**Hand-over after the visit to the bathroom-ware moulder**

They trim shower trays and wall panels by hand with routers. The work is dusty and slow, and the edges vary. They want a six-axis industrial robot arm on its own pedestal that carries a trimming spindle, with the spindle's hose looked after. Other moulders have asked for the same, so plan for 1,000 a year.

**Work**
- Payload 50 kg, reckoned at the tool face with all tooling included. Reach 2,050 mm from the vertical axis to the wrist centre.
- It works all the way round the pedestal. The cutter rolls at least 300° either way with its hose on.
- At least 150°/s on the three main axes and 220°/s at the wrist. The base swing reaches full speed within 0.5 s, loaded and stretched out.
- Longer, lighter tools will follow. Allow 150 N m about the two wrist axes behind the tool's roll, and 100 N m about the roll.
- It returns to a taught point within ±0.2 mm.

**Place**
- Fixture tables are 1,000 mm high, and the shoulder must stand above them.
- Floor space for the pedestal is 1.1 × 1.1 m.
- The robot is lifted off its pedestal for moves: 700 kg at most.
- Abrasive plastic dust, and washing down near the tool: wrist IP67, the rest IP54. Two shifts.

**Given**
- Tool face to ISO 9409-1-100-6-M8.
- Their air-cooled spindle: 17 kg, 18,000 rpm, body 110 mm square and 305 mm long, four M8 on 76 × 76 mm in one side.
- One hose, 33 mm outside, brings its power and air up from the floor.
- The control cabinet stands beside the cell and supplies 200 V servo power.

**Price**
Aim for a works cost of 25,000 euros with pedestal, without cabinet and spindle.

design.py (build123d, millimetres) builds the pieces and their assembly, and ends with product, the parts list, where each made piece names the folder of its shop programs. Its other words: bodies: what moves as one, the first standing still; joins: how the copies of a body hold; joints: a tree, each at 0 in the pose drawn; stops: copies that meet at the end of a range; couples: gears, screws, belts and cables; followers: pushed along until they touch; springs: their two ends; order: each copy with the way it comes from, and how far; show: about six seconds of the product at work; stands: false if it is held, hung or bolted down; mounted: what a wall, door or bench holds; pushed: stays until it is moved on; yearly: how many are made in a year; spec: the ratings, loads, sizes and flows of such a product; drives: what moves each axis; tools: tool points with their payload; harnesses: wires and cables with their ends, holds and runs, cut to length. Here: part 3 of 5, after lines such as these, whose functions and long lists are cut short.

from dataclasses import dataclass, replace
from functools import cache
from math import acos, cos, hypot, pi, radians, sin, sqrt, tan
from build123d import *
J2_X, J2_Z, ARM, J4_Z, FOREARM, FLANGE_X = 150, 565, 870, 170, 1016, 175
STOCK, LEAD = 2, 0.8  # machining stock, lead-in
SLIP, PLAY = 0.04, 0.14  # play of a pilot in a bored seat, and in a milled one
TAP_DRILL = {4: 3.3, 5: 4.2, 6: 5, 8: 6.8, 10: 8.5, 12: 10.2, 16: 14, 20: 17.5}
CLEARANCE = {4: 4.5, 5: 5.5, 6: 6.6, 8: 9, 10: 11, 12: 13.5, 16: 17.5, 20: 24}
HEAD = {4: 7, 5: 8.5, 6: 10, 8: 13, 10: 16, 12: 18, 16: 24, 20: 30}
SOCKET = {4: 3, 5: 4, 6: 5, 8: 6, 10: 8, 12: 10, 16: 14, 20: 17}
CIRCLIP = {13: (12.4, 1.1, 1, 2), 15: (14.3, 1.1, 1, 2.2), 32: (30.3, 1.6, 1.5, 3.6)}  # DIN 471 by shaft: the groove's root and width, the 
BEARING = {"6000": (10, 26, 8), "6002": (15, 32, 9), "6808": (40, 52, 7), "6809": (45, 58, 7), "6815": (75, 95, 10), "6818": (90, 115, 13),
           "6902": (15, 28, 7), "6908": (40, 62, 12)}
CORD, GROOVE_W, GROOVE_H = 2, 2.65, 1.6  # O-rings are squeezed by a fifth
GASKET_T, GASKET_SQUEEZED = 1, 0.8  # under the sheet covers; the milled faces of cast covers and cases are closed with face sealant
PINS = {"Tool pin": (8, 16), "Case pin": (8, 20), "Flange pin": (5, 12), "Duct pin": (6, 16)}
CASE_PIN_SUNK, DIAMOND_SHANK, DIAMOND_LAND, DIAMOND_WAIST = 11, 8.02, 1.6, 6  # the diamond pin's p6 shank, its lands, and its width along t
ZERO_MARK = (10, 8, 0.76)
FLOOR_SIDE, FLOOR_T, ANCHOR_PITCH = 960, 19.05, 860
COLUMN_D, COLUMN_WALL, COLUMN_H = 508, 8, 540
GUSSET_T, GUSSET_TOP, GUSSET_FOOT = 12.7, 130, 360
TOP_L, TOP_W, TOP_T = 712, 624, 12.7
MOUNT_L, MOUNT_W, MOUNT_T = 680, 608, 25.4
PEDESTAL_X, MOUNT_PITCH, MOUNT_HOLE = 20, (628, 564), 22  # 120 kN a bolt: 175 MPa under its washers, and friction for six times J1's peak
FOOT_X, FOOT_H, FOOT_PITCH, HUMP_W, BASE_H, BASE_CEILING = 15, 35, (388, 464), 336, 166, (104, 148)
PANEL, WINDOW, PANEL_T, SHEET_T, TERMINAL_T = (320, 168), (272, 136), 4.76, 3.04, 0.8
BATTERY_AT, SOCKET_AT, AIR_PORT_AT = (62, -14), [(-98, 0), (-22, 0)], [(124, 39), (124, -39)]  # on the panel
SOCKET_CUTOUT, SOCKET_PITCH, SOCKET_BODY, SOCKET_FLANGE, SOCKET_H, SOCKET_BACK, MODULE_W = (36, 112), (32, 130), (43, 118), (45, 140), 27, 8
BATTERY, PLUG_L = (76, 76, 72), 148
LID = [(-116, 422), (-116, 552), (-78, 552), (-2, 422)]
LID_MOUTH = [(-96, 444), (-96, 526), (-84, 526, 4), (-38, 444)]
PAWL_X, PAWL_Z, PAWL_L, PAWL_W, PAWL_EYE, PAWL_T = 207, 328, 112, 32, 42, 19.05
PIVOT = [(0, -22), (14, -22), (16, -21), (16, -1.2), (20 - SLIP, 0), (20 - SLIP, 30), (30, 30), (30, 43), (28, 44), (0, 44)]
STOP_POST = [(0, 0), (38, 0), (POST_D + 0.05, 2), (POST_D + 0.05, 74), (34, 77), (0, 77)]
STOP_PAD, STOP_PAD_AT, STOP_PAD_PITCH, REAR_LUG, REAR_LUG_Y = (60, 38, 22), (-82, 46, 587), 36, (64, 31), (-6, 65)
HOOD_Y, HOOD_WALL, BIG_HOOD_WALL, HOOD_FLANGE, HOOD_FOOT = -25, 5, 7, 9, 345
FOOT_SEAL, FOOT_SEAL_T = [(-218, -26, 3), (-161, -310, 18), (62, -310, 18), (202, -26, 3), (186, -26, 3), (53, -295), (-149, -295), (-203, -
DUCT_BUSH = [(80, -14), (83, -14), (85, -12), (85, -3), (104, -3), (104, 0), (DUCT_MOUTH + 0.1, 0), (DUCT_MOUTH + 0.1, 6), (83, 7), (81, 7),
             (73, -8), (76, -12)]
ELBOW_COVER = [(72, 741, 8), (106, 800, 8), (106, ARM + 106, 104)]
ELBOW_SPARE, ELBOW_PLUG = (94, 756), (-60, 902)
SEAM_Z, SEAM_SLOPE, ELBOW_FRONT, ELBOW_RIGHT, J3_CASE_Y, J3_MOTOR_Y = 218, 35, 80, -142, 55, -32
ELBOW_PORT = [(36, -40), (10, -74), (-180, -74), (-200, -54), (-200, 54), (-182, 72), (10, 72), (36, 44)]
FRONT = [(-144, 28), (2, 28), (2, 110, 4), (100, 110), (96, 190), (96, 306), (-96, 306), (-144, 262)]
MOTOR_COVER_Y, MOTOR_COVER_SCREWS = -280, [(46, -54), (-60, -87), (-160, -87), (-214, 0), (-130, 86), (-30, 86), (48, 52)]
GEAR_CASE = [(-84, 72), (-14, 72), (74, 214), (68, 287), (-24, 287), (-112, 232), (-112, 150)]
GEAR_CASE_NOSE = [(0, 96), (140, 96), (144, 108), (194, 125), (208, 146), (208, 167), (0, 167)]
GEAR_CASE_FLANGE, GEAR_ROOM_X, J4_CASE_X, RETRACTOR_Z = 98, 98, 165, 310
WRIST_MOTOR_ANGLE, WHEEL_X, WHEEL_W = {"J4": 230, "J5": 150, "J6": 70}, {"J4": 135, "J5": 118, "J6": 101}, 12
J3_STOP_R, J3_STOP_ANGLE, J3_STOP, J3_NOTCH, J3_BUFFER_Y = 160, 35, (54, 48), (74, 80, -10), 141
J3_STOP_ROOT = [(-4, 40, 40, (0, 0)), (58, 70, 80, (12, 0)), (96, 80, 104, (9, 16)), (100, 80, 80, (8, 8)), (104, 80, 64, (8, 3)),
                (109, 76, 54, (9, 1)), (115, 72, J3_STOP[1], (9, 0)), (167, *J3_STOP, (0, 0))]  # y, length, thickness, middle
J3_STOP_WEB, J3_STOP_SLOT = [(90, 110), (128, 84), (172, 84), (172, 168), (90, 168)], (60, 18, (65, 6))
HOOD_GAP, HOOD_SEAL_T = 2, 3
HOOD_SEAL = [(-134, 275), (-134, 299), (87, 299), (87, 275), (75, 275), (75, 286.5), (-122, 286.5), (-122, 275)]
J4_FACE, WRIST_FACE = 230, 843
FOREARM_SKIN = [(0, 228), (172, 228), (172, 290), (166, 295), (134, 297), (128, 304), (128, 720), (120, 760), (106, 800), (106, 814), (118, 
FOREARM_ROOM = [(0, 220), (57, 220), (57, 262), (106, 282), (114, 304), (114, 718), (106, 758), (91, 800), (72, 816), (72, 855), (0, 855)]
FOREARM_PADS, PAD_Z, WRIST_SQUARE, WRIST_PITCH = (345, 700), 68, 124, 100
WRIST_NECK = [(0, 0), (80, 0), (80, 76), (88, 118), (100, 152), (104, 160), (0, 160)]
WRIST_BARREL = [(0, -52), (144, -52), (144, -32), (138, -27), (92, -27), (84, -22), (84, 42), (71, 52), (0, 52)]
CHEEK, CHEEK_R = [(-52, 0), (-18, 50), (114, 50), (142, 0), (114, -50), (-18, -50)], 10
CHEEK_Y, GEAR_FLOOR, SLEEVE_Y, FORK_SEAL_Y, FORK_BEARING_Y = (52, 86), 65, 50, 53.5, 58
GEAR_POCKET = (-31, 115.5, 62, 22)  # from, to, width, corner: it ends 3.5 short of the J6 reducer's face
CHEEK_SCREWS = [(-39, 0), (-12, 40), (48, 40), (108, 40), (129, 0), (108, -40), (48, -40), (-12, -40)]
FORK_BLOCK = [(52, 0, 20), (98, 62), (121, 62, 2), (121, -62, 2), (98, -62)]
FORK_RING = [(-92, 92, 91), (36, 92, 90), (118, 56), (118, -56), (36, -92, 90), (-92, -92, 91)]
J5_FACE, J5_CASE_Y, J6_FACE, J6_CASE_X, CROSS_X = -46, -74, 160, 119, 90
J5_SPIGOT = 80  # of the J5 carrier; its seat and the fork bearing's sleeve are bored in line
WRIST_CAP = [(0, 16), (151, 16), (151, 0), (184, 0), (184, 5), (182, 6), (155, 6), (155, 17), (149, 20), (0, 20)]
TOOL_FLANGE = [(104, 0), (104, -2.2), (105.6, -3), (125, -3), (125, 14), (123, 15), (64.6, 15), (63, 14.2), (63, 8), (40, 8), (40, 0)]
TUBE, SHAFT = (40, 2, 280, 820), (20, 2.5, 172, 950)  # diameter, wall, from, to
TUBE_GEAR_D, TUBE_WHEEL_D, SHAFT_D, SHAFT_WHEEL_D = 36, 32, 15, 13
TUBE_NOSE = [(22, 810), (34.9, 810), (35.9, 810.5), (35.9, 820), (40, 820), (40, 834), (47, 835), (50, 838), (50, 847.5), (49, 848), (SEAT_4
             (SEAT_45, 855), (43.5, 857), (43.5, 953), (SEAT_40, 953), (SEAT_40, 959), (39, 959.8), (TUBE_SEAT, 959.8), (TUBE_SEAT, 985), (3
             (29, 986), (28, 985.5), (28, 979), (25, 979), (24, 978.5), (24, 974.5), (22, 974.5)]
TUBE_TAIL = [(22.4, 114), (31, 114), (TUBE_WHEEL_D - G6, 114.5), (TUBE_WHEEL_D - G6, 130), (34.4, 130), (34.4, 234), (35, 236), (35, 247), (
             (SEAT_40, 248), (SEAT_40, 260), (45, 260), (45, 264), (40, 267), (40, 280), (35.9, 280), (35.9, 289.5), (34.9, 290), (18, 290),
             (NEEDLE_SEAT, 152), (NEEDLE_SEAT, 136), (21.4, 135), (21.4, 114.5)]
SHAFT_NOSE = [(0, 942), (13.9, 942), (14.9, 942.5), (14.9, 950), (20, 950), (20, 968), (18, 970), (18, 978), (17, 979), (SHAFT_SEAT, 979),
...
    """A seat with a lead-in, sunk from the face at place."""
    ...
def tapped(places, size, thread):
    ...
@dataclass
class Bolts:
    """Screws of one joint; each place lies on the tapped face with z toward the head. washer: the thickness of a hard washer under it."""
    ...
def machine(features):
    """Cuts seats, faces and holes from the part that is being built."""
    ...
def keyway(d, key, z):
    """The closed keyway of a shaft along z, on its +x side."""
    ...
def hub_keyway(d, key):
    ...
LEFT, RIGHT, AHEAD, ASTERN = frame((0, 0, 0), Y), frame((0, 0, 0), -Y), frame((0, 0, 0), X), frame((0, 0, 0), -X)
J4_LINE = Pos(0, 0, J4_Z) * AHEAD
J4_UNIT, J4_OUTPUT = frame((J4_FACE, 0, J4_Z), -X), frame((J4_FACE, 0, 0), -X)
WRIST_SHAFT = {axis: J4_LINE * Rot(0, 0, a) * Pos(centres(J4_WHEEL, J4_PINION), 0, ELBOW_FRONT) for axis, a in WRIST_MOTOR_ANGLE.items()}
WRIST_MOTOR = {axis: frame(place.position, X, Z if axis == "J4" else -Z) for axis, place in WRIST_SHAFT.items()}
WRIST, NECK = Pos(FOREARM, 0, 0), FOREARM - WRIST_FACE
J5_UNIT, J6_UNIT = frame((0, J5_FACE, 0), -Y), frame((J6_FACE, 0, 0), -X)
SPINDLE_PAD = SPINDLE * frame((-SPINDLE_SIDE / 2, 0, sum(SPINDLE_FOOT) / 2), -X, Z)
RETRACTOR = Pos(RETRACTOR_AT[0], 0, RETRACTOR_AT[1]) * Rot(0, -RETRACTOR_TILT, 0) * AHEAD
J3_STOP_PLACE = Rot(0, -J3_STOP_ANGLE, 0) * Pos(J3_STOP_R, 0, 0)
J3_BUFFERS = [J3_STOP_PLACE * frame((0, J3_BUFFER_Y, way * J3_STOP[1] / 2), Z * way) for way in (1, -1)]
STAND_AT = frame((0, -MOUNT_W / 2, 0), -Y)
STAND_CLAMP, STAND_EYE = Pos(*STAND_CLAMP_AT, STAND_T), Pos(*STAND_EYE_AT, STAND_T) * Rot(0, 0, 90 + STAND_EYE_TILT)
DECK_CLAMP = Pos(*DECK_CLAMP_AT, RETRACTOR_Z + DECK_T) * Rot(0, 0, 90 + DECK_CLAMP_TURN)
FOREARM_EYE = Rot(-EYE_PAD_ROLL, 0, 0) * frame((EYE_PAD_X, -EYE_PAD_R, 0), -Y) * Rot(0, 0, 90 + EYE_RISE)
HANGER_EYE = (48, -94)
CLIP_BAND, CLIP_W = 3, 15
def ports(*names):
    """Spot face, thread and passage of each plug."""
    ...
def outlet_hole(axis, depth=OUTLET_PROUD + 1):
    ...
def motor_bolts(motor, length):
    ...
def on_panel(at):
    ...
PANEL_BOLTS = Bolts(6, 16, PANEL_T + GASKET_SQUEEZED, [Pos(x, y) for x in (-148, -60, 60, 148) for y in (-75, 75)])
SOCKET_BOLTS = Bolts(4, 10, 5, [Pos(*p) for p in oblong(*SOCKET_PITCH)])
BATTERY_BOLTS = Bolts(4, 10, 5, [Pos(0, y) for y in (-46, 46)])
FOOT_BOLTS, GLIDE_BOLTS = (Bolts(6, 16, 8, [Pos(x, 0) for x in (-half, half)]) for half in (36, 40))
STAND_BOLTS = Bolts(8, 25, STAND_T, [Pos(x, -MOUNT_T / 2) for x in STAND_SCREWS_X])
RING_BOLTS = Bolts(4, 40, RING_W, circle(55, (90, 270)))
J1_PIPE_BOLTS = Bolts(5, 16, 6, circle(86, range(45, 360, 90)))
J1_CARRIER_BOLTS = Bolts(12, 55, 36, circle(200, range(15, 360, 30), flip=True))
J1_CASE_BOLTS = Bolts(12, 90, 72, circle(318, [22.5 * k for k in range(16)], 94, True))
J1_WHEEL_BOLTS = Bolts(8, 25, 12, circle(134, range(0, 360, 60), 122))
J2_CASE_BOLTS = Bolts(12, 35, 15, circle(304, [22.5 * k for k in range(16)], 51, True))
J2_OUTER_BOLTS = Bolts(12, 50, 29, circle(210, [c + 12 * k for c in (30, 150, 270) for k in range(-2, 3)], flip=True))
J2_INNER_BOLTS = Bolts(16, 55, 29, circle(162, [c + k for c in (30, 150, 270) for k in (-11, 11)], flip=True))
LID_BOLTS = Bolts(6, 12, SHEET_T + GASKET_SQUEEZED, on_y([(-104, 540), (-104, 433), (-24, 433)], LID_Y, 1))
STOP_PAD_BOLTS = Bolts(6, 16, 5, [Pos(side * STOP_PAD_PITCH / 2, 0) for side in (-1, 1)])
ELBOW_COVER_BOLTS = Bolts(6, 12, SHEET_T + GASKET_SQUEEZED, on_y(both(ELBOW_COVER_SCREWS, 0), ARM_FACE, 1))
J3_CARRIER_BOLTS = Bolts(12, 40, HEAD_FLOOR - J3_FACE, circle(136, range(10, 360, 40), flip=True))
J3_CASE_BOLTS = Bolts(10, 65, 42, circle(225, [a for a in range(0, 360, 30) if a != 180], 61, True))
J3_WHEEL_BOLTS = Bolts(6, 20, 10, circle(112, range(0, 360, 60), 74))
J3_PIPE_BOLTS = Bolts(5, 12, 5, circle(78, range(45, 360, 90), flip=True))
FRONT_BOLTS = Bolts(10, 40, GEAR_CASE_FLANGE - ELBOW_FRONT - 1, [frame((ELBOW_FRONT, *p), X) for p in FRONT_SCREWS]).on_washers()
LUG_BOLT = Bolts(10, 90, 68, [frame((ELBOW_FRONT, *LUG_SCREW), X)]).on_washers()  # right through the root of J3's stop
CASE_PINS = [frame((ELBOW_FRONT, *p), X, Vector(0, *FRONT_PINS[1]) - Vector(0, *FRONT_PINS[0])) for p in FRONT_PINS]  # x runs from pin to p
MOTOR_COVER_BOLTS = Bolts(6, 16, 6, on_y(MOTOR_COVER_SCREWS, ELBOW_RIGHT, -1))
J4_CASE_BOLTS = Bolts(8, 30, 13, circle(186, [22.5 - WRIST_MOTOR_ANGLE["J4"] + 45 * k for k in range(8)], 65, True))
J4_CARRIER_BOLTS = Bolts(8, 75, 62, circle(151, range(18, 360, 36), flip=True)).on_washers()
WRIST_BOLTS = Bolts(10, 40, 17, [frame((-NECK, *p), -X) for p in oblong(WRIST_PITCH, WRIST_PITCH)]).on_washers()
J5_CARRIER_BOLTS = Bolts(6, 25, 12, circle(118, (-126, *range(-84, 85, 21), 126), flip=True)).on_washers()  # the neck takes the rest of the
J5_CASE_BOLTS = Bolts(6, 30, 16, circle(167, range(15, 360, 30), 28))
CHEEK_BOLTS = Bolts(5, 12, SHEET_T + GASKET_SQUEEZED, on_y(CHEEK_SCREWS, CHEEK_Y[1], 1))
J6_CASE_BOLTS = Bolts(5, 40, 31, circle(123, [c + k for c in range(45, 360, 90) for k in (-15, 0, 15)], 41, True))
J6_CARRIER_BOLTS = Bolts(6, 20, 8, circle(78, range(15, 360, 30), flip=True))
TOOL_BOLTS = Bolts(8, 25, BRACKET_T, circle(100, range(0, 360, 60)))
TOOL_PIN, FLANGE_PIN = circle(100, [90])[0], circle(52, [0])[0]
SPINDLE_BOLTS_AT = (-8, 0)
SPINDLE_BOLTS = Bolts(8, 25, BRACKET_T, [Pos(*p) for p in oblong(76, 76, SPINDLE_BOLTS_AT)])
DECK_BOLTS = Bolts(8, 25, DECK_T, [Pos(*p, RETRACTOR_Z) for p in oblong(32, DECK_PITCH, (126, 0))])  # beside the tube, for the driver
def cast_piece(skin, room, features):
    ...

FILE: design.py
@cache
def j3_motor_cover_skin():
    rim = [(58, -62), (30, -98), (-176, -96), (-216, -60), (-226, 10), (-222, 50), (-172, 88), (-140, 96), (26, 96), (58, 62)]
    with BuildPart() as skin:
        add(slab(across_y, rim, 14, [(ELBOW_RIGHT + STOCK, 0), (ELBOW_RIGHT - 6, 0.3)]))
        add(slab(across_y, ELBOW_PORT, 16, [(ELBOW_RIGHT, -HOOD_WALL), (MOTOR_COVER_Y, -1)], (0, 12)))
    return skin.part


@cache
def j3_motor_cover_room():
    return slab(across_y, ELBOW_PORT, 16, [(ELBOW_RIGHT + 12, 0), (MOTOR_COVER_Y + HOOD_WALL, 4)], (0, 7))


J3_MOTOR_COVER_SEATS = [Flat(frame((-84, ELBOW_RIGHT, 0), Y), 300, 220)]
J3_MOTOR_COVER_HOLES = [MOTOR_COVER_BOLTS.clear()]

def make_j3_motor_cover():
    return cast_piece(j3_motor_cover_skin(), j3_motor_cover_room(), J3_MOTOR_COVER_SEATS + J3_MOTOR_COVER_HOLES)


@cache
def gear_case_skin():
    with BuildPart() as skin:
        add(J3_STOP_PLACE * lofted([across_y(y) * outline(oblong(*sizes), 4) for y, *sizes in J3_STOP_ROOT], (0, 2)))
        split(bisect_by=across_x(ELBOW_FRONT + 4))
        add(slab(across_x, FRONT, 12, [(ELBOW_FRONT - STOCK, 0), (GEAR_CASE_FLANGE, 0.6)], (0, 3)))
        add(slab(across_x, GEAR_CASE, 26, [(90, 0), (160, 2)], (0, 6)))
        add(turned(GEAR_CASE_NOSE, J4_LINE))
        add([slab(across_z, oblong(66, 25, (123, y)), 8, [(252, 0), (RETRACTOR_Z + STOCK, 1)]) for y in (-DECK_PITCH / 2, 0, DECK_PITCH / 2)])
        add(slab(across_y, J3_STOP_WEB, 4, [(40, 0), (97, 0)]))
        add(J3_STOP_PLACE * slab(across_x, oblong(*J3_STOP_SLOT), 8, [(-44, 0), (14, 1)], (0, 5)), mode=Mode.SUBTRACT)
        split(bisect_by=across_x(J4_CASE_X + STOCK), keep=Keep.BOTTOM)
    return skin.part


@cache
def gear_case_room():
    with BuildPart() as room:
        add(boss(120, GEAR_ROOM_X, J4_CASE_X + 12, J4_LINE))
        for axis, place in WRIST_SHAFT.items():
            gear = PAIRS[axis][1]
            d, depth = gear.module * (gear.teeth + 2) + 6, gear.span[1] + 4
            add(turned([(0, -12), (76, -12), (76, 5), (d, 12), (d, depth), (0, depth)], place))
    return room.part


GEAR_CASE_SEATS = [Flat(frame((ELBOW_FRONT, -25, 167), -X), 260, 296), *(fit(place * FLIP, SMALL.pilot, 5) for place in WRIST_MOTOR.values()),
                   Seat(J4_LINE * Pos(0, 0, J4_CASE_X), 218, 8), fit(J4_LINE * Pos(0, 0, J4_CASE_X), 150, 7), fit(J4_LINE * Pos(0, 0, GEAR_ROOM_X), 26, GEAR_ROOM_X - TAIL_BEARING_X),
                   Seat(J4_LINE * Pos(0, 0, TAIL_BEARING_X - 2), 22, 3), Flat(Pos(130, 0, RETRACTOR_Z), 90, 146)]
GEAR_CASE_HOLES = [FRONT_BOLTS.sunk(82), FRONT_BOLTS.clear(), LUG_BOLT.sunk(20), LUG_BOLT.clear(), Holes([place * FLIP for place in CASE_PINS], 8, 11, ream=True),
                   *(motor_bolts(SMALL, 20).on(place).tapped() for place in WRIST_MOTOR.values()),
                   J4_CASE_BOLTS.on(J4_UNIT).tapped(), DECK_BOLTS.tapped(), tapped(J3_BUFFERS[:1], 8, J3_STOP[1] + 3), *ports("J4 fill")]


def make_gear_case():
    return cast_piece(gear_case_skin(), gear_case_room(), GEAR_CASE_SEATS + GEAR_CASE_HOLES)


@cache
def forearm_skin():
    with BuildPart() as skin:
        add(turned(FOREARM_SKIN, AHEAD))
        add(slab(across_x, oblong(WRIST_SQUARE, WRIST_SQUARE), 13, [(WRIST_FACE - WRIST_BOLTS.grip - STOCK, 0), (WRIST_FACE + STOCK, 0)]))
        for x in FOREARM_PADS:
            add(slab(across_z, oblong(36, 70, (x, 0)), 8, [(44, -1), (PAD_Z + STOCK, 0)]))
        add(FOREARM_EYE * slab(across_z, oblong(*EYE_PAD), 14, [(-EYE_PAD_R + 6, -2), (0, 0)]))
    return skin.part


@cache
def forearm_room():
    return turned(FOREARM_ROOM, AHEAD)


FOREARM_NOSE = AHEAD * Pos(0, 0, WRIST_FACE)
FOREARM_SEATS = [Seat(J4_OUTPUT, 184, 4), fit(J4_OUTPUT, 100, 6), fit(J4_OUTPUT * Pos(0, 0, -6), 72, 9), fit(J4_OUTPUT * Pos(0, 0, -15), 62, 21),
                 Seat(FOREARM_NOSE, 176, 4), fit(FOREARM_NOSE, 84, 5), Shoulder(FOREARM_NOSE * Pos(0, 0, -WRIST_BOLTS.grip), 120, 6),
                 *(Flat(Pos(x, 0, PAD_Z), 56, 90) for x in FOREARM_PADS),
                 Shoulder(J4_OUTPUT * Pos(0, 0, -J4_CARRIER_BOLTS.grip), 134.6, 6)]
FOREARM_HOLES = [J4_CARRIER_BOLTS.on(J4_OUTPUT).clear(), WRIST_BOLTS.on(WRIST).clear(),
                 tapped([Pos(x, y, PAD_Z) for x in FOREARM_PADS for y in (-25, 25)], 6, 10), GLIDE_BOLTS.on(FOREARM_EYE).tapped(),
                 outlet_hole("J4", 15), *ports("J4 vent")]


def make_forearm():
    return cast_piece(forearm_skin(), forearm_room(), FOREARM_SEATS + FOREARM_HOLES)


@cache
def wrist_body_skin():
    with BuildPart() as skin:
        add(turned(WRIST_BARREL, LEFT))
        add(turned(WRIST_NECK, ASTERN))
        add(slab(across_x, oblong(WRIST_SQUARE, WRIST_SQUARE), 13, [(-NECK - STOCK, 0), (22 - NECK, 0.5)], (0, 4)))
    return skin.part


@cache
def wrist_body_room():
    with BuildPart() as room:
        add(turned([(0, -62), (70, -62), (70, 26), (58, 34), (39, 34), (39, 64), (0, 64)], LEFT))
        add(boss(67, 0, NECK + 12, ASTERN))
    return room.part


SLEEVE_SEAT = fit(LEFT * Pos(0, 0, SLEEVE_Y), SLEEVE_HOLE, 25)
WRIST_BODY_SEATS = [Seat(RIGHT * Pos(0, 0, 50), 154, 4), Seat(J5_UNIT, 136, 6), fit(J5_UNIT, J5_SPIGOT, 6),
                    Seat(LEFT * Pos(0, 0, SLEEVE_Y), 84, 4), SLEEVE_SEAT,
                    Seat(ASTERN * Pos(0, 0, NECK), 176, 4), fit(ASTERN * Pos(0, 0, NECK), 72, 24)]
WRIST_BODY_HOLES = [J5_CARRIER_BOLTS.on(J5_UNIT).sunk(8), J5_CARRIER_BOLTS.on(J5_UNIT).clear(), tapped(WRIST_BOLTS.places, 10, 26),
                    tapped([Pos(10 - NECK, y, WRIST_SQUARE / 2) for y in (-8, 8)], 5, 10),
                    *(replace(hole, places=[WRIST.inverse() * p for p in hole.places]) for hole in ports("J5 fill", "J5 vent"))]


def make_wrist_body():
    return cast_piece(wrist_body_skin(), wrist_body_room(), WRIST_BODY_SEATS + WRIST_BODY_HOLES)


POCKET_PLAN = (GEAR_POCKET[1] - GEAR_POCKET[0], GEAR_POCKET[2], (sum(GEAR_POCKET[:2]) / 2, 0))


@cache
def wrist_fork_skin():
    with BuildPart() as skin:
        add(slab(across_y, FORK_BLOCK, 10, [(-60, 0), (47, 0), (57, 6)]))
        add(boss(152, -70, -24, LEFT), mode=Mode.SUBTRACT)
        add(slab(across_y, FORK_RING, 8, [(J5_CASE_Y - STOCK, 0), (-52, 0.5)]))
        add(slab(across_y, CHEEK, CHEEK_R, [(CHEEK_Y[0], 1), (CHEEK_Y[1] + STOCK, 0)], (3, 0)))
        add(turned([(0, 104), (130, 104), (140, 109), (140, J6_CASE_X + STOCK), (0, J6_CASE_X + STOCK)], AHEAD))
    return skin.part


@cache
def wrist_fork_room():
    with BuildPart() as room:
        add(boss(144, J5_CASE_Y - 12, -40, LEFT))
        add(slab(across_y, oblong(*POCKET_PLAN), GEAR_POCKET[3], [(GEAR_FLOOR + STOCK, 3), (CHEEK_Y[1] + 12, 3)]))
        add(boss(54, 42, 80, LEFT))
        add(turned([(0, 4), (46, 4), (46, 30), (39, 34), (39, 80), (0, 80)], Pos(CROSS_X, 0, 0) * LEFT))
        add(boss(54, 96, J6_CASE_X + 12, AHEAD))
    return room.part


FORK_SLOPE = frame((FORK_BLOCK[1][0], 0, FORK_BLOCK[1][1]), (-FORK_BLOCK[1][1], 0, FORK_BLOCK[1][0] - FORK_BLOCK[0][0]), Y)
FORK_FLOOR = LEFT * Pos(0, 0, GEAR_FLOOR)
GREASE_WAY = Holes([FORK_FLOOR * Pos(CROSS_X + 14, -24.5)], 5, 58)  # from the gear room past the lay shaft's bearings
WRIST_FORK_SEATS = [Flat(frame((12, J5_CASE_Y, 0), -Y), 240, 210), fit(RIGHT * Pos(0, 0, -J5_CASE_Y), 150, 23),
                    Flat(frame((CROSS_X / 2, CHEEK_Y[1], 0), Y), 220, 120), Flat(FORK_FLOOR * Pos(*POCKET_PLAN[2]), *POCKET_PLAN[:2], 22, GEAR_POCKET[3]),
                    fit(FORK_FLOOR, 58, GEAR_FLOOR - FORK_SEAL_Y), Seat(LEFT * Pos(CROSS_X, 0, SLEEVE_Y), 50.6, GEAR_FLOOR - SLEEVE_Y),
                    fit(LEFT * Pos(CROSS_X, 0, SLEEVE_Y), SLEEVE_HOLE, 21),
                    Seat(AHEAD * Pos(0, 0, J6_CASE_X), 142, 26), fit(AHEAD * Pos(0, 0, J6_CASE_X), 90, 5)]
WRIST_FORK_HOLES = [J5_CASE_BOLTS.on(J5_UNIT).tapped(), J6_CASE_BOLTS.on(J6_UNIT).tapped(), CHEEK_BOLTS.tapped(),
                    Holes([FORK_FLOOR * Pos(CROSS_X / 2, 0)], PIN_HOLE, 15, ream=True), *ports("J6 fill", "J6 vent"),
                    Holes(J5_CASE_BOLTS.on(J5_UNIT).places[2:4], TAP_DRILL[6], 24), GREASE_WAY, tapped([FORK_SLOPE * Pos(y, 14) for y in (-16, 36)], 4, 6)]


def make_wrist_fork():
    return cast_piece(wrist_fork_skin(), wrist_fork_room(), WRIST_FORK_SEATS + WRIST_FORK_HOLES)


# ================================================================ gears and turned pieces
# The spurs have flanks ground to grade 5; the mitres are lapped in pairs and shimmed.
MITRE_BACKLASH = 0.04


def flank(module, teeth, backlash):
    """Radius and half angle of a 20 degree involute tooth at its root, the start and middle of its flank, and its tip."""
    pitch = module * teeth / 2
    base, root, tip = pitch * cos(radians(20)), pitch - 1.25 * module, pitch + module

    def half(r):
        pressure = acos(min(base / r, 1))
        return (pi - backlash / module) / 2 / teeth + tan(radians(20)) - radians(20) - tan(pressure) + pressure

    start = max(base, root + 0.2 * module)
    return [(r, half(r)) for r in (root, start, pitch, tip)]


def toothed(teeth, rows, point):
    """The outline of all teeth; point gives the place for a row of the flank, a tooth's angle and a side."""
    edges = []
    for k in range(teeth):
        rise, fall = ([point(row, 2 * pi * k / teeth, side) for row in rows] for side in (-1, 1))
        edges += [Edge.make_line(*rise[:2]), Edge.make_three_point_arc(*rise[1:]), Edge.make_line(rise[3], fall[3]),
                  Edge.make_three_point_arc(*fall[:0:-1]), Edge.make_line(fall[1], fall[0]),
                  Edge.make_line(fall[0], point(rows[0], 2 * pi * (k + 1) / teeth, -1))]
    return Wire(edges)


def spur_gear(gear, bolts=None):
    def point(row, angle, side):
        return Vector(row[0] * cos(angle + side * row[1]), row[0] * sin(angle + side * row[1]), gear.span[0])

    teeth = toothed(gear.teeth, flank(gear.module, gear.teeth, gear.backlash), point)
    gaps = Face(Wire.make_circle(gear.module * gear.teeth, across_z(gear.span[0])), [teeth])
    with BuildPart() as piece:
        revolve(section(gear.blank), Axis.Z)
        if gear.key:
            add(hub_keyway(gear.bore, gear.key), mode=Mode.SUBTRACT)
        if bolts:
            machine([wheel_holes(bolts)])
        extrude(gaps, gear.span[1] - gear.span[0], dir=Z, mode=Mode.SUBTRACT)
    return piece.part


def wheel_holes(bolts):
    return bolts.on(Pos(0, 0, -bolts.places[0].position.Z)).clear()


def make_j1_centre_gear():
    return spur_gear(J1_WHEEL, J1_WHEEL_BOLTS)


def make_j1_pinion():
    return spur_gear(J1_PINION)


def make_j3_centre_gear():
    return spur_gear(J3_WHEEL, J3_WHEEL_BOLTS)


def make_j3_pinion():
    return spur_gear(J3_PINION)


def make_j4_wheel():
    return spur_gear(J4_WHEEL)


def make_j5_wheel():
    return spur_gear(J5_WHEEL)


def make_j6_wheel():
    return spur_gear(J6_WHEEL)


def make_j4_pinion():
    return spur_gear(J4_PINION)


def make_j5_pinion():
    return spur_gear(J5_PINION)


def make_j6_pinion():
    return spur_gear(J6_PINION)


def make_wrist_gear():
    return spur_gear(WRIST_GEAR)


def make_idler():
    return spur_gear(IDLER)


def turned_piece(steps, features=()):
    with BuildPart() as piece:
        revolve(section(steps), Axis.Z)
        machine(features)
    return piece.part


J1_PIPE_HOLES = [J1_PIPE_BOLTS.clear()]
J3_PIPE_HOLES = [J3_PIPE_BOLTS.clear()]
WRIST_CAP_HOLES = [J5_CASE_BOLTS.on(Pos(0, 0, -38)).clear()]
TOOL_FACE = Pos(0, 0, FLANGE_X - J6_FACE)
TOOL_FLANGE_HOLES = [J6_CARRIER_BOLTS.on(FLIP).sunk(7), J6_CARRIER_BOLTS.on(FLIP).clear(), tapped(TOOL_BOLTS.on(TOOL_FACE).places, 8, 21),
                     Holes([TOOL_FACE * TOOL_PIN], 8, 10, ream=True), Holes([FLANGE_PIN * FLIP], 5, 10, ream=True)]


def make_j1_cable_pipe():
    return turned_piece(J1_PIPE, [Groove(*ROD_RINGS["J1 cable pipe"]), *J1_PIPE_HOLES])


def make_j3_cable_pipe():
    return turned_piece(J3_PIPE, [Groove(*ROD_RINGS["J3 cable pipe"]), *J3_PIPE_HOLES])


def make_stop_post():
    return turned_piece(STOP_POST)


def make_duct_bush():
    """Leads the harness from the duct into the arm's hub, whose seal runs on it."""
    return turned_piece(DUCT_BUSH)


def make_bearing_cartridge():
    return turned_piece(CARTRIDGE, [Groove(*ROD_RINGS["Bearing cartridge"])])


def make_bearing_sleeve():
    return turned_piece(SLEEVE)


def make_idler_pin():
    return turned_piece(IDLER_PIN)


def make_wrist_cap():
    return turned_piece(WRIST_CAP, WRIST_CAP_HOLES)


def make_tool_flange():
    return turned_piece(TOOL_FLANGE, TOOL_FLANGE_HOLES)


CROSS_KEYS = [(SHAFT_D, SHAFT_KEY, z) for z in (22, WRIST_GEAR_Y + WHEEL_W / 2)]
TUBE_KEYS = [(TUBE_WHEEL_D, TUBE_KEY, WHEEL_X["J5"] + WHEEL_W / 2 + 0.5), (TUBE_GEAR_D, TUBE_KEY, FOREARM - 46.5)]
SHAFT_KEYS = [(SHAFT_WHEEL_D, SHAFT_KEY, WHEEL_X["J6"] + WHEEL_W / 2), (SHAFT_D, SHAFT_KEY, FOREARM - 22)]
CROSS_CLIP = ClipGroove(SHAFT_D, WRIST_GEAR_Y + WHEEL_W, 1)
TUBE_CLIP, SHAFT_CLIP = ClipGroove(TUBE_WHEEL_D, WHEEL_X["J5"], -1), ClipGroove(SHAFT_WHEEL_D, WHEEL_X["J6"], -1)
TUBE_TAIL_HOLES = [Holes([Pos(0, 0, max(x for _, x in TUBE_TAIL))], 23, 132)]


def keyed_piece(steps, keys, features=()):
    with BuildPart() as piece:
        revolve(section(steps), Axis.Z)
        machine(features)
        add([keyway(*key) for key in keys], mode=Mode.SUBTRACT)
    return piece.part


def drawn_tube(d, wall, start, end):
    with BuildPart() as piece:
        with BuildSketch(across_z(start)):
            Circle(d / 2)
            Circle(d / 2 - wall, mode=Mode.SUBTRACT)
        extrude(amount=end - start)
    return piece.part


def make_cross_shaft():
    return keyed_piece(CROSS_SHAFT, CROSS_KEYS, [CROSS_CLIP])


def make_drive_tube():
    return drawn_tube(*TUBE)


def make_tube_tail():
    return keyed_piece(TUBE_TAIL, TUBE_KEYS[:1], [TUBE_CLIP, *TUBE_TAIL_HOLES])


def make_tube_nose():
    return keyed_piece(TUBE_NOSE, TUBE_KEYS[1:])


def make_drive_shaft():
    """Its first bending speed is 4200 rpm; it turns at 2550 at most."""
    return drawn_tube(*SHAFT)


def make_shaft_tail():
    return keyed_piece(SHAFT_TAIL, SHAFT_KEYS[:1], [SHAFT_CLIP])


def make_shaft_nose():
    return keyed_piece(SHAFT_NOSE, SHAFT_KEYS[1:])


# ================================================================ plates
def plate(corners, radius, thickness, holes=(), windows=(), features=()):
    """A cut plate: its outline, round holes as (diameter, centres), windows, then drilled holes."""
    with BuildPart() as piece:
        with BuildSketch():
            add(outline(corners, radius))
            for window in windows:
                add(outline(window, 6), mode=Mode.SUBTRACT)
            for d, points in holes:
                with Locations(*points):
                    Circle(d / 2, mode=Mode.SUBTRACT)
        extrude(amount=thickness, dir=Z)
        machine(features)
    return piece.part


def flat_points(places):
    return [(p.position.X, p.position.Y) for p in places]


def make_floor_plate():
    return plate(oblong(FLOOR_SIDE, FLOOR_SIDE), 30, FLOOR_T, [(24, oblong(ANCHOR_PITCH, 400) + oblong(400, ANCHOR_PITCH)), (400, [(0, 0)])])


def make_column():
    with BuildPart() as piece:
        with BuildSketch():
            Circle(COLUMN_D / 2)
            Circle(COLUMN_D / 2 - COLUMN_WALL, mode=Mode.SUBTRACT)
        extrude(amount=COLUMN_H)
    return piece.part


def make_gusset():
    return plate([(0, 0), (GUSSET_FOOT, 0), (GUSSET_TOP, COLUMN_H), (0, COLUMN_H)], 6, GUSSET_T)


def make_top_plate():
    return plate(oblong(TOP_L, TOP_W), 12, TOP_T, [(MOUNT_HOLE, oblong(*MOUNT_PITCH)), (300, [(0, 0)])])


MOUNTING_PLATE_HOLES = [Holes([Pos(*p, MOUNT_T) for p in oblong(*MOUNT_PITCH)], MOUNT_HOLE, MOUNT_T + 1),
                        tapped([Pos(*p, MOUNT_T) for p in oblong(*FOOT_PITCH, (FOOT_X - PEDESTAL_X, 0))], 20, MOUNT_T + 6),
                        STAND_BOLTS.on(Pos(-PEDESTAL_X, 0, MOUNT_T) * STAND_AT).tapped()]


def make_mounting_plate(features=MOUNTING_PLATE_HOLES):
    return plate(oblong(MOUNT_L, MOUNT_W), 12, MOUNT_T, features=features)


BATTERY_ON, SOCKETS_ON, AIR_PORTS = on_panel(BATTERY_AT), [on_panel(at) for at in SOCKET_AT], [on_panel(at) for at in AIR_PORT_AT]
SOCKET_SCREWS = replace(SOCKET_BOLTS, places=[socket * place for socket in SOCKETS_ON for place in SOCKET_BOLTS.places])
CONNECTOR_PANEL_HOLES = [tapped(BATTERY_BOLTS.on(BATTERY_ON).places + SOCKET_SCREWS.places, 4, 6), tapped(AIR_PORTS, 12, 9)]


def make_connector_panel(features=CONNECTOR_PANEL_HOLES):
    battery, *sockets = flat_points([BATTERY_ON, *SOCKETS_ON])
    return plate(oblong(*PANEL), 8, PANEL_T, [(CLEARANCE[6], flat_points(PANEL_BOLTS.places))],
                 [oblong(BATTERY[0] + 1, BATTERY[1] + 1, battery), *([(*corner, 2) for corner in oblong(*SOCKET_CUTOUT, at)] for at in sockets)], features)


def side_points(bolts):
    return [(p.position.X, p.position.Z) for p in bolts.places]


def make_turret_lid():
    return plate(LID, 10, SHEET_T, [(CLEARANCE[6], side_points(LID_BOLTS))])


def make_elbow_cover():
    return plate(both(ELBOW_COVER, 0), 8, SHEET_T, [(CLEARANCE[6], side_points(ELBOW_COVER_BOLTS)), (16, [ELBOW_PLUG])])


def make_wrist_cover():
    return plate(CHEEK, CHEEK_R, SHEET_T, [(CLEARANCE[5], CHEEK_SCREWS)])

# Die-cut gaskets and closed-cell foam seals, in the words of plate().
GASKETS = {"Wrist gasket": (CHEEK, CHEEK_R, GASKET_T, [(CLEARANCE[5], CHEEK_SCREWS)], [[(*corner, GEAR_POCKET[3]) for corner in oblong(*POCKET_PLAN)]]),
           "Panel gasket": (oblong(*PANEL), 8, GASKET_T, [(CLEARANCE[6], flat_points(PANEL_BOLTS.places))], [oblong(*WINDOW)]),
           "Lid gasket": (LID, 10, GASKET_T, [(CLEARANCE[6], side_points(LID_BOLTS))], [LID_MOUTH]),
           "Elbow gasket": (both(ELBOW_COVER, 0), 8, GASKET_T, [(CLEARANCE[6], side_points(ELBOW_COVER_BOLTS))], [both([(46, 766), (82, 826), (82, ARM + 82, 80)], 0)]),
           "Foot seal": (FOOT_SEAL, 6, FOOT_SEAL_T, [], []),
           "Hood seal": (HOOD_SEAL, 3, HOOD_SEAL_T, [], [])}


def make_wrist_gasket():
    return plate(*GASKETS["Wrist gasket"])


def make_panel_gasket():
    return plate(*GASKETS["Panel gasket"])


def make_lid_gasket():
    return plate(*GASKETS["Lid gasket"])


def make_elbow_gasket():
    return plate(*GASKETS["Elbow gasket"])


def make_foot_seal():
    return plate(*GASKETS["Foot seal"])


def make_hood_seal():
    return plate(*GASKETS["Hood seal"])


def make_stop_pawl():
    with BuildPart() as piece:
        with BuildSketch() as sketch:
            Circle(PAWL_EYE / 2)
            Rectangle(PAWL_W, PAWL_L, align=(Align.CENTER, Align.MAX))
            fillet(sketch.vertices().group_by(Axis.Y)[0], 6)
            Circle(20.5 / 2, mode=Mode.SUBTRACT)
        extrude(amount=PAWL_T)
    return piece.part


TICK_W, TICK_DEPTH = 0.15, 0.3


def make_zero_mark(engraved=True):
    """One on each side of a joint, stuck on once the robot is mastered: their ticks line up at the axis's zero."""
    length, width, thickness = ZERO_MARK
    with BuildPart() as piece:
        extrude(outline(oblong(length, width), 2), thickness)
        if engraved:
            with Locations((0, 0, thickness)):
                Box(length, TICK_W, TICK_DEPTH, align=DOWNWARD, mode=Mode.SUBTRACT)
    return piece.part


BRACKET_TOP_HOLES = [TOOL_BOLTS.clear(), Holes([TOOL_PIN * Pos(0, 0, BRACKET_T)], 8, BRACKET_T + 2, ream=True)]
BRACKET_FOOT_HOLES = [SPINDLE_BOLTS.clear()]


def make_bracket_top(features=BRACKET_TOP_HOLES):
    return plate(oblong(BRACKET_W + 16, BRACKET_Z[1] - BRACKET_Z[0] + 8, (0, sum(BRACKET_Z) / 2)), 6, BRACKET_T, [(70, [(0, 0)])], features=features)


def make_bracket_foot(features=BRACKET_FOOT_HOLES):
    return plate(oblong(SPINDLE_FOOT[1] - SPINDLE_FOOT[0], BRACKET_W + 16), 6, BRACKET_T, [(84, [SPINDLE_BOLTS_AT])], features=features)


def make_bracket_side():
    top, foot = FLANGE_X + BRACKET_T, (SPINDLE_PAD * Pos(0, 0, BRACKET_T)).position
    slanted = [(foot.X + (z - foot.Z) * tan(radians(SPINDLE_TILT)), z) for z in BRACKET_Z]
    return plate([(top, BRACKET_Z[0]), *slanted, (top, BRACKET_Z[1])], 2, BRACKET_T, windows=BRACKET_WINDOWS)


HOSE_GUIDE_HOLES, HOSE_HANGER_HOLES = ([tapped(RING_BOLTS.on(Pos(*at, SIDE_T)).places, 4, 10)] for at in (GUIDE_AT, HANGER_EYE))


def make_hose_guide(features=HOSE_GUIDE_HOLES):
    return plate(GUIDE, 10, SIDE_T, [(RING_NOSE + 1, [GUIDE_AT])], features=features)


# ================================================================ hose retractor
RETRACTOR_DECK_HOLES = [DECK_BOLTS.on(Pos(0, 0, -RETRACTOR_Z)).clear(), tapped(FOOT_BOLTS.on(Pos(0, 0, -RETRACTOR_Z) * DECK_CLAMP).places, 6, 12)]
# The caps' screws are threaded in the caps; their tips stand in the tube as pins.
CAP_BOLTS = Bolts(4, 8, 0, [Rot(0, 0, a) * frame((CAP_D / 2, 0, z), X) for z in (9, RETRACTOR_L - 13) for a in (90, 210, 330)])
FRONT_CAP_AT = Pos(0, 0, RETRACTOR_L) * Rot(0, 180, 0)
RETRACTOR_TUBE_HOLES = [Holes([place * Pos(0, 0, (RETRACTOR_D - CAP_D) / 2) for place in CAP_BOLTS.places], 4.2, RETRACTOR_WALL + 1)]
REAR_CAP_HOLES, FRONT_CAP_HOLES = ([bolts.tapped()] for bolts in
                                   (replace(CAP_BOLTS, places=CAP_BOLTS.places[:3]), replace(CAP_BOLTS, places=CAP_BOLTS.places[3:]).on(FRONT_CAP_AT.inverse())))


def make_retractor_deck(features=RETRACTOR_DECK_HOLES):
    return plate(DECK, 10, DECK_T, windows=[DECK_WINDOW, oblong(*TIE_SLOT, DECK_SLOT)], features=features)


def make_retractor_web():
    under = (RETRACTOR * Pos(0, -RETRACTOR_D / 2)).position
    edge = [(x, under.Z + (x - under.X) * tan(radians(RETRACTOR_TILT))) for x in WEB_SEAM_X]
    return plate(WEB + edge, 4, WEB_T, windows=[oblong(*TIE_SLOT, WEB_SLOT)])


def make_hose_hanger(features=HOSE_HANGER_HOLES):
    with BuildPart() as piece:
        with BuildSketch() as sketch:
            SlotCenterPoint((HANGER_EYE[0] / 2, HANGER_EYE[1] / 2), HANGER_EYE, RING_D + 6)
            Circle(RETRACTOR_D / 2, mode=Mode.SUBTRACT)
            fillet(sketch.vertices().sort_by_distance((0, 0))[:2], 2)
            with Locations(HANGER_EYE):
                Circle((RING_NOSE + 1) / 2, mode=Mode.SUBTRACT)
        extrude(amount=SIDE_T)
        machine(features)
    return piece.part


HOSE_STAND_HOLES = [STAND_BOLTS.clear(), tapped(FOOT_BOLTS.on(STAND_CLAMP).places + GLIDE_BOLTS.on(STAND_EYE).places, 6, 15)]


def make_hose_stand(features=HOSE_STAND_HOLES):
    return plate(STAND, 10, STAND_T, features=features)


def make_retractor_tube():
    with BuildPart() as piece:
        with BuildSketch():
            Circle(RETRACTOR_D / 2)
            Circle(RETRACTOR_D / 2 - RETRACTOR_WALL, mode=Mode.SUBTRACT)
        extrude(amount=RETRACTOR_L)
        machine(RETRACTOR_TUBE_HOLES)
    return piece.part


def make_rear_cap():
    return turned_piece(REAR_CAP, REAR_CAP_HOLES)


def make_front_cap():
    return turned_piece(FRONT_CAP, FRONT_CAP_HOLES)


def make_retractor_band():
    with BuildPart() as band:
        add(ring(*BAND))
        with Locations(Pos(-BAND[1] / 2 - 3, 0)):
            Box(10, 24, BAND[2], align=UPWARD)
    return band.part


SEAT_RING = Pos(0, 0, RING_W) * FLIP
SPRING_SEAT_HOLES = [RING_BOLTS.on(SEAT_RING).tapped()]


def make_spring_seat():
    return turned_piece(SPRING_SEAT, SPRING_SEAT_HOLES)


def make_stop_sleeve():
    """Seats the spring's front end, keeps the hose off it, and ends the stroke."""
    return turned_piece(STOP_SLEEVE)


def make_retractor_spring():
    with BuildPart() as piece:
        with BuildSketch():
            Circle(SPRING_D / 2)
            Circle(SPRING_D / 2 - SPRING_WIRE, mode=Mode.SUBTRACT)
        extrude(amount=SPRING_FITTED)
    return piece.part


# ================================================================ bought parts
@cache
def cap_screw(size, length):
    """ISO 4762."""
    with BuildPart() as screw:
        revolve(section([(0, -length), (size - 1.2, -length), (size, 0.6 - length), (size, 0), (HEAD[size], 0), (HEAD[size], 0.9 * size),
                         (0.88 * HEAD[size], size), (0, size)]), Axis.Z)
        with BuildSketch(across_z(size)):
            RegularPolygon(SOCKET[size] / 2, 6, major_radius=False)
        extrude(amount=-0.55 * size, mode=Mode.SUBTRACT)
    return screw.part


def make_mount_nut():
    with BuildPart() as nut:
        with BuildSketch():
            RegularPolygon(15, 6, major_radius=False)
            Circle(10, mode=Mode.SUBTRACT)
        extrude(amount=18)
    return nut.part


def ring(bore, outside, width):
    return turned_piece([(bore, 0), (outside, 0), (outside, width), (bore, width)])


def dowel(d, length):
    return turned_piece([(0, 0), (d - 1, 0), (d, 1), (d, length - 1), (d - 1, length), (0, length)])


def make_diamond_pin():
    """Its head bears on two lands, which are set square to the line of the pins: it clocks the gear case, and leaves the holes' distance free."""
    d, length = PINS["Case pin"]
    with BuildPart() as piece:
        revolve(section([(0, 0), (d - 1, 0), (DIAMOND_SHANK, 1), (DIAMOND_SHANK, CASE_PIN_SUNK),
                         (d - SLIP, CASE_PIN_SUNK), (d - SLIP, length - 1), (d - 1, length), (0, length)]), Axis.Z)
        with BuildSketch(across_z(CASE_PIN_SUNK)):
            Circle(d)
            Polygon(*both([(DIAMOND_LAND / 2, -d / 2), (DIAMOND_WAIST / 2, 0), (DIAMOND_LAND / 2, d / 2)], 0), align=None, mode=Mode.SUBTRACT)
        extrude(amount=length - CASE_PIN_SUNK, mode=Mode.SUBTRACT)
    return piece.part


def circlip(d):
    root, _, thickness, height = CIRCLIP[d]
    with BuildPart() as clip:
        with BuildSketch():
            Circle(root / 2 + height)
            Circle(root / 2, mode=Mode.SUBTRACT)
            with Locations((-root / 2, 0)):
                Rectangle(root, height, mode=Mode.SUBTRACT)
        extrude(amount=thickness)
    return clip.part


def end_washer(motor):
    return ring(CLEARANCE[motor.end_screw], motor.shaft + 6, motor.washer_t)


def bearing_ring(name, inner):
    """The inner ring carries the row of balls, which runs in the track of the outer one."""
    bore, outside, width = BEARING[name]
    seat, gap = (bore, 0) if inner else (outside, 0.03)
    race, track = (bore + share * (outside - bore) + 2 * gap for share in (0.32 if inner else 0.62, 0.8))
    low, high = width / 4 - gap, 3 * width / 4 + gap
    return turned_piece([(seat, 0), (race, 0), (race, low), (track, low), (track, high), (race, high), (race, width), (seat, width)])


def lip_seal(bore, outside, width):
    room = outside - bore
    return turned_piece([(bore + room * a, width * b) for a, b in ((0.93, 0), (1, 0.1), (1, 0.9), (0.93, 1), (0.74, 1), (0.72, 0.28), (0.3, 0.28),
                                                                   (0.3, 0.95), (0.22, 0.95), (0, 0.72), (0.2, 0.28), (0.22, 0))])


def o_ring(d, stretched=False):
    with BuildPart() as piece:
        Torus((d + CORD + stretched * (CORD - GROOVE_H)) / 2, CORD / 2)
    return piece.part


def reducer_ring(name):
    _, d, _, side = REDUCER_RINGS[name]
    return o_ring(d, stretched=not side)


def parallel_key(key):
    with BuildPart() as piece:
        with BuildSketch():
            (SlotOverall if key.form == "A" else Rectangle)(key.length, key.width)
        extrude(amount=key.height)
    return piece.part


def make_eye_bolt():
    """DIN 580 M16."""
    with BuildPart() as bolt:
        revolve(section([(0, -27), (14, -27), (16, -26), (16, 0), (35, 0), (35, 5), (10, 12), (0, 12)]), Axis.Z)
        with Locations(Location((0, 0, 30.5), (90, 0, 0))):
            Torus(24.5, 7)
    return bolt.part


def screw_plug(size, collar, height):
    with BuildPart() as plug:
        revolve(section([(0, -8), (size - 1, -8), (size, -7.5), (size, 0), (collar, 0), (collar, height), (0, height)]), Axis.Z)
        with BuildSketch(across_z(height)):
            RegularPolygon(size / 4, 6, major_radius=False)
        extrude(amount=-size / 2, mode=Mode.SUBTRACT)
    return plug.part


def buffer(d, height, thread, stud):
    return turned_piece([(0, -stud), (thread, -stud), (thread, 0), (d, 0), (d, height - 2), (d - 3, height), (0, height)])


def make_stop_pad():
    """Its screws bear on the steel plate that it is cast on, and their heads stay under half its height."""
    with BuildPart() as pad:
        add(slab(across_z, oblong(*STOP_PAD[:2]), 6, [(0, 0), (STOP_PAD[2], 1)], (0, 2)))
        machine([STOP_PAD_BOLTS.sunk(STOP_PAD[2]), STOP_PAD_BOLTS.clear()])
    return pad.part


def make_stop_screw():
    with BuildPart() as screw:
        revolve(section(PIVOT), Axis.Z)
        with BuildSketch(across_z(PIVOT[-1][1])):
            RegularPolygon(5, 6, major_radius=False)
        extrude(amount=-8, mode=Mode.SUBTRACT)
    return screw.part


def make_hole_plug():
    return turned_piece([(0, 0), (7, 0), (8.4, 2), (8.4, 8), (0, 8)])


def make_cover_plug():
    return turned_piece([(0, -3), (15, -3), (17, -0.5), (16, 0), (16, SHEET_T), (22, SHEET_T), (20, SHEET_T + 3), (0, SHEET_T + 3)])


def make_clamp_ring():
    return turned_piece([(GRIP_D, -5), (GRIP_D + 3, -8), (RING_NOSE - 2, -8), (RING_NOSE, -7), (RING_NOSE, 0), (RING_D, 0), (RING_D, RING_W - 1),
                         (RING_D - 2, RING_W), (GRIP_D + 6, RING_W), (GRIP_D, RING_W - 6)], [replace(RING_BOLTS.clear(), flat=True)])


def clip_centre(bore):
    return Pos(-bore / 2 - CLIP_BAND - 10, 0, bore / 2 + CLIP_BAND)


def harness_clip(bore):
    with BuildPart() as clip:
        with Locations(Pos((clip_centre(bore).position.X + 8) / 2, 0)):
            Box(8 - clip_centre(bore).position.X, CLIP_W, CLIP_BAND - 1, align=UPWARD)
        add(clip_centre(bore) * LEFT * Pos(0, 0, -CLIP_W / 2) * ring(bore, bore + 2 * CLIP_BAND - 1, CLIP_W))
        Cylinder(3.2, 10, mode=Mode.SUBTRACT)
    return clip.part


CLAMP_EYE = Pos(0, 0, 39) * LEFT


def make_hose_clamp():
    """Its trumpet, with a rolled lip, keeps the hanging hose from folding at the mouth."""
    with BuildPart() as clamp:
        extrude(outline(oblong(86, 30), 6), FOOT_BOLTS.grip)
        with BuildSketch(Plane(CLAMP_EYE * Plane.XZ.location)):
            with BuildLine():
                Polyline((37, 42), (27, 20), (27, -18), (25, -24), (GRIP_D / 2, -24), (GRIP_D / 2, 8))
                bell = TangentArc((GRIP_D / 2, 8), (22, 47), tangent=(0, 1))
                TangentArc(bell @ 1, (37, 42), tangent=bell % 1)
            make_face()
        revolve(axis=Axis(CLAMP_EYE))
        with Locations(Pos(0, 0, FOOT_BOLTS.grip)):
            Box(30, 30, 10, align=UPWARD)
        machine([FOOT_BOLTS.clear()])
    return clamp.part


GLIDE_EYE = Pos(0, 0, GLIDE_H) * LEFT


def make_glide_eye():
    """Bell-mouthed at both ends."""
    half, lip = GLIDE_W / 2, GLIDE_D / 2 - 2
    with BuildPart() as eye:
        extrude(outline(oblong(*GLIDE_FOOT), 10), GLIDE_BOLTS.grip)
        with BuildSketch(Plane(GLIDE_EYE * Plane.XZ.location)):
            with BuildLine():
                Polyline((lip, -half), (GLIDE_D / 2, 2 - half), (GLIDE_D / 2 - 3, 0), (GLIDE_D / 2, half - 2), (lip, half))
                ThreePointArc((lip, half), (GLIDE_BORE / 2, 0), (lip, -half))
            make_face()
        revolve(axis=Axis(GLIDE_EYE))
        with Locations(Pos(0, 0, GLIDE_BOLTS.grip)):
            Box(24, 30, 4, align=UPWARD)
        machine([GLIDE_BOLTS.clear()])
    return eye.part


def make_battery_case():
    """Four D cells under a lid that opens from outside."""
    with BuildPart() as case:
        extrude(outline(oblong(*BATTERY[:2]), 8), -BATTERY[2])
        extrude(outline(oblong(BATTERY[0] + 8, BATTERY[1] + 28), 10), BATTERY_BOLTS.grip)
        add(slab(across_z, oblong(BATTERY[0] + 2, BATTERY[1] + 2), 24, [(BATTERY_BOLTS.grip, 0), (18, 1)], (0, 3)))
        add(boss(26, 18, 24))
        machine([replace(BATTERY_BOLTS.clear(), flat=True)])
    return case.part


def make_robot_socket():
    """Bulkhead housing with its frame of modules."""
    with BuildPart() as socket:
        extrude(outline(oblong(*SOCKET_FLANGE), 4), SOCKET_BOLTS.grip)
        extrude(outline(oblong(*SOCKET_BODY), 5), SOCKET_H)
        extrude(Pos(0, 0, -SOCKET_BACK) * outline(oblong(*SOCKET_CUTOUT), 3, 0.5), SOCKET_BACK + SOCKET_H + 12)
        machine([SOCKET_BOLTS.clear()])
    return socket.part


def make_controller_plug():
    """Hood with its gland, and the two levers that lock it."""
    with BuildPart() as plug:
        add(slab(across_z, oblong(*SOCKET_BODY), 5, [(SOCKET_H, 0), (70, 0), (104, 2)], (0, 2)))
        extrude(outline(oblong(*SOCKET_CUTOUT), 3, 0.5), SOCKET_H + 12, mode=Mode.SUBTRACT)
        revolve(section([(0, 100), (38, 100), (38, 118), (36, 120), (36, 142), (31, PLUG_L), (0, PLUG_L)]), Axis.Z)
        with Locations(*(Pos(*p, SOCKET_H + 10) for p in oblong(SOCKET_BODY[0] + 2, 76))):
            Box(4, 26, 18)
    return plug.part


def rotor_steps(motor, play=0):
    """Shaft, bearing journals, magnet drum and brake disc."""
    journal, drum, end = motor.shaft + 6 + 2 * play, 0.52 * motor.side + 20 * play, -motor.length + 6 - play
    front, back, brake = -0.2 * motor.length + play, -0.66 * motor.length - play, -0.8 * motor.length
    return [(0, end), (journal, end), (journal, brake - 6 - play), (drum, brake - 6 - play), (drum, brake + play), (journal, brake + play),
            (journal, back), (drum, back), (drum, front), (journal, front), (journal, SHOULDER), (0, SHOULDER)]


POWER_SOCKET = {LARGE: (50, 50, 40), LONG: (50, 50, 40), MEDIUM: (32, 32, 32), SMALL: (18, 16, 12)}


def motor_sockets(motor):
    """The mouths of the power and the encoder socket; z is the way the plugs come out."""
    if motor is SMALL:
        return frame((37, 12, -motor.length - 10), -Z, Y), frame((33, -12, -motor.length - 24), -Z, Y)
    aside_ = (motor.side + POWER_SOCKET[motor][1]) / 2 - 1
    power = {LARGE: frame((aside_, 16, -170), Y), LONG: frame((16, aside_, -162), X), MEDIUM: frame((aside_, 0, -90), -Z)}[motor]
    return power, frame((motor.cap[0] / 2 + 8, 0, -motor.length - 18), X)


def motor_case(motor):
    half, cut = motor.side / 2, motor.pcd / sqrt(2) - motor.side / 2 - 0.85 * HEAD[motor.screw]
    octagon = both([(cut, -half), (half, -cut), (half, cut), (cut, half)], 0)
    with BuildPart() as case:
        extrude(outline(oblong(motor.side, motor.side), 0.1 * motor.side), -motor.flange)
        add(slab(across_z, octagon, 4, [(-1, 0.5), (-motor.length, 0.5)], (0, 2)))
        add(turned([(0, 0), (motor.pilot - SLIP, 0), (motor.pilot - SLIP, 3), (motor.pilot - 2, 4), (0, 4)]))
        with Locations(motor_sockets(motor)[0]):
            Box(*POWER_SOCKET[motor], align=DOWNWARD)
        revolve(section(rotor_steps(motor, 0.05)), Axis.Z, mode=Mode.SUBTRACT)
        machine([Groove(round(motor.pilot) + 2, 0, 1), motor_bolts(motor, 0).clear()])
    return case.part


def motor_key(motor):
    return motor.shaft, motor.key, (motor.reach + SHOULDER) / 2


def end_thread(motor):
    return Holes([Pos(0, 0, motor.reach)], motor.end_screw, 2.2 * motor.end_screw, flat=True)


def motor_rotor(motor):
    with BuildPart() as rotor:
        revolve(section(rotor_steps(motor)), Axis.Z)
        revolve(section([(0, 0), (motor.shaft, 0), (motor.shaft, motor.reach - 1), (motor.shaft - 2, motor.reach), (0, motor.reach)]), Axis.Z)
        add(keyway(*motor_key(motor)), mode=Mode.SUBTRACT)
        machine([end_thread(motor)])
    return rotor.part


def motor_encoder(motor):
    d, height = motor.cap
    with BuildPart() as encoder:
        revolve(section([(0, -motor.length), (d, -motor.length), (d - 2, 4 - motor.length - height), (d - 10, -motor.length - height),
                         (0, -motor.length - height)]), Axis.Z)
        with Locations(motor_sockets(motor)[1]):
            Box(*((14, 20, 12) if motor is SMALL else (20, 20, 14)), align=DOWNWARD)
    return encoder.part


# Of each reducer: its sections, the screws that pass through its case and carrier, and those that go into case, carrier and input.
REDUCERS = {"J1": (J1_REDUCER, (J1_CASE_BOLTS, None), (None, J1_CARRIER_BOLTS, J1_WHEEL_BOLTS)),
            "J2": (J2_REDUCER, (J2_CASE_BOLTS, None), (None, (J2_OUTER_BOLTS, J2_INNER_BOLTS), None)),
            "J3": (J3_REDUCER, (J3_CASE_BOLTS, None), (None, J3_CARRIER_BOLTS, J3_WHEEL_BOLTS)),
            "J4": (J4_REDUCER, (J4_CASE_BOLTS, None), (None, J4_CARRIER_BOLTS, None)),
            "J5": (J5_REDUCER, (J5_CASE_BOLTS, None), (None, J5_CARRIER_BOLTS, None)),
            "J6": (J6_REDUCER, (J6_CASE_BOLTS, None), (None, J6_CARRIER_BOLTS, None))}
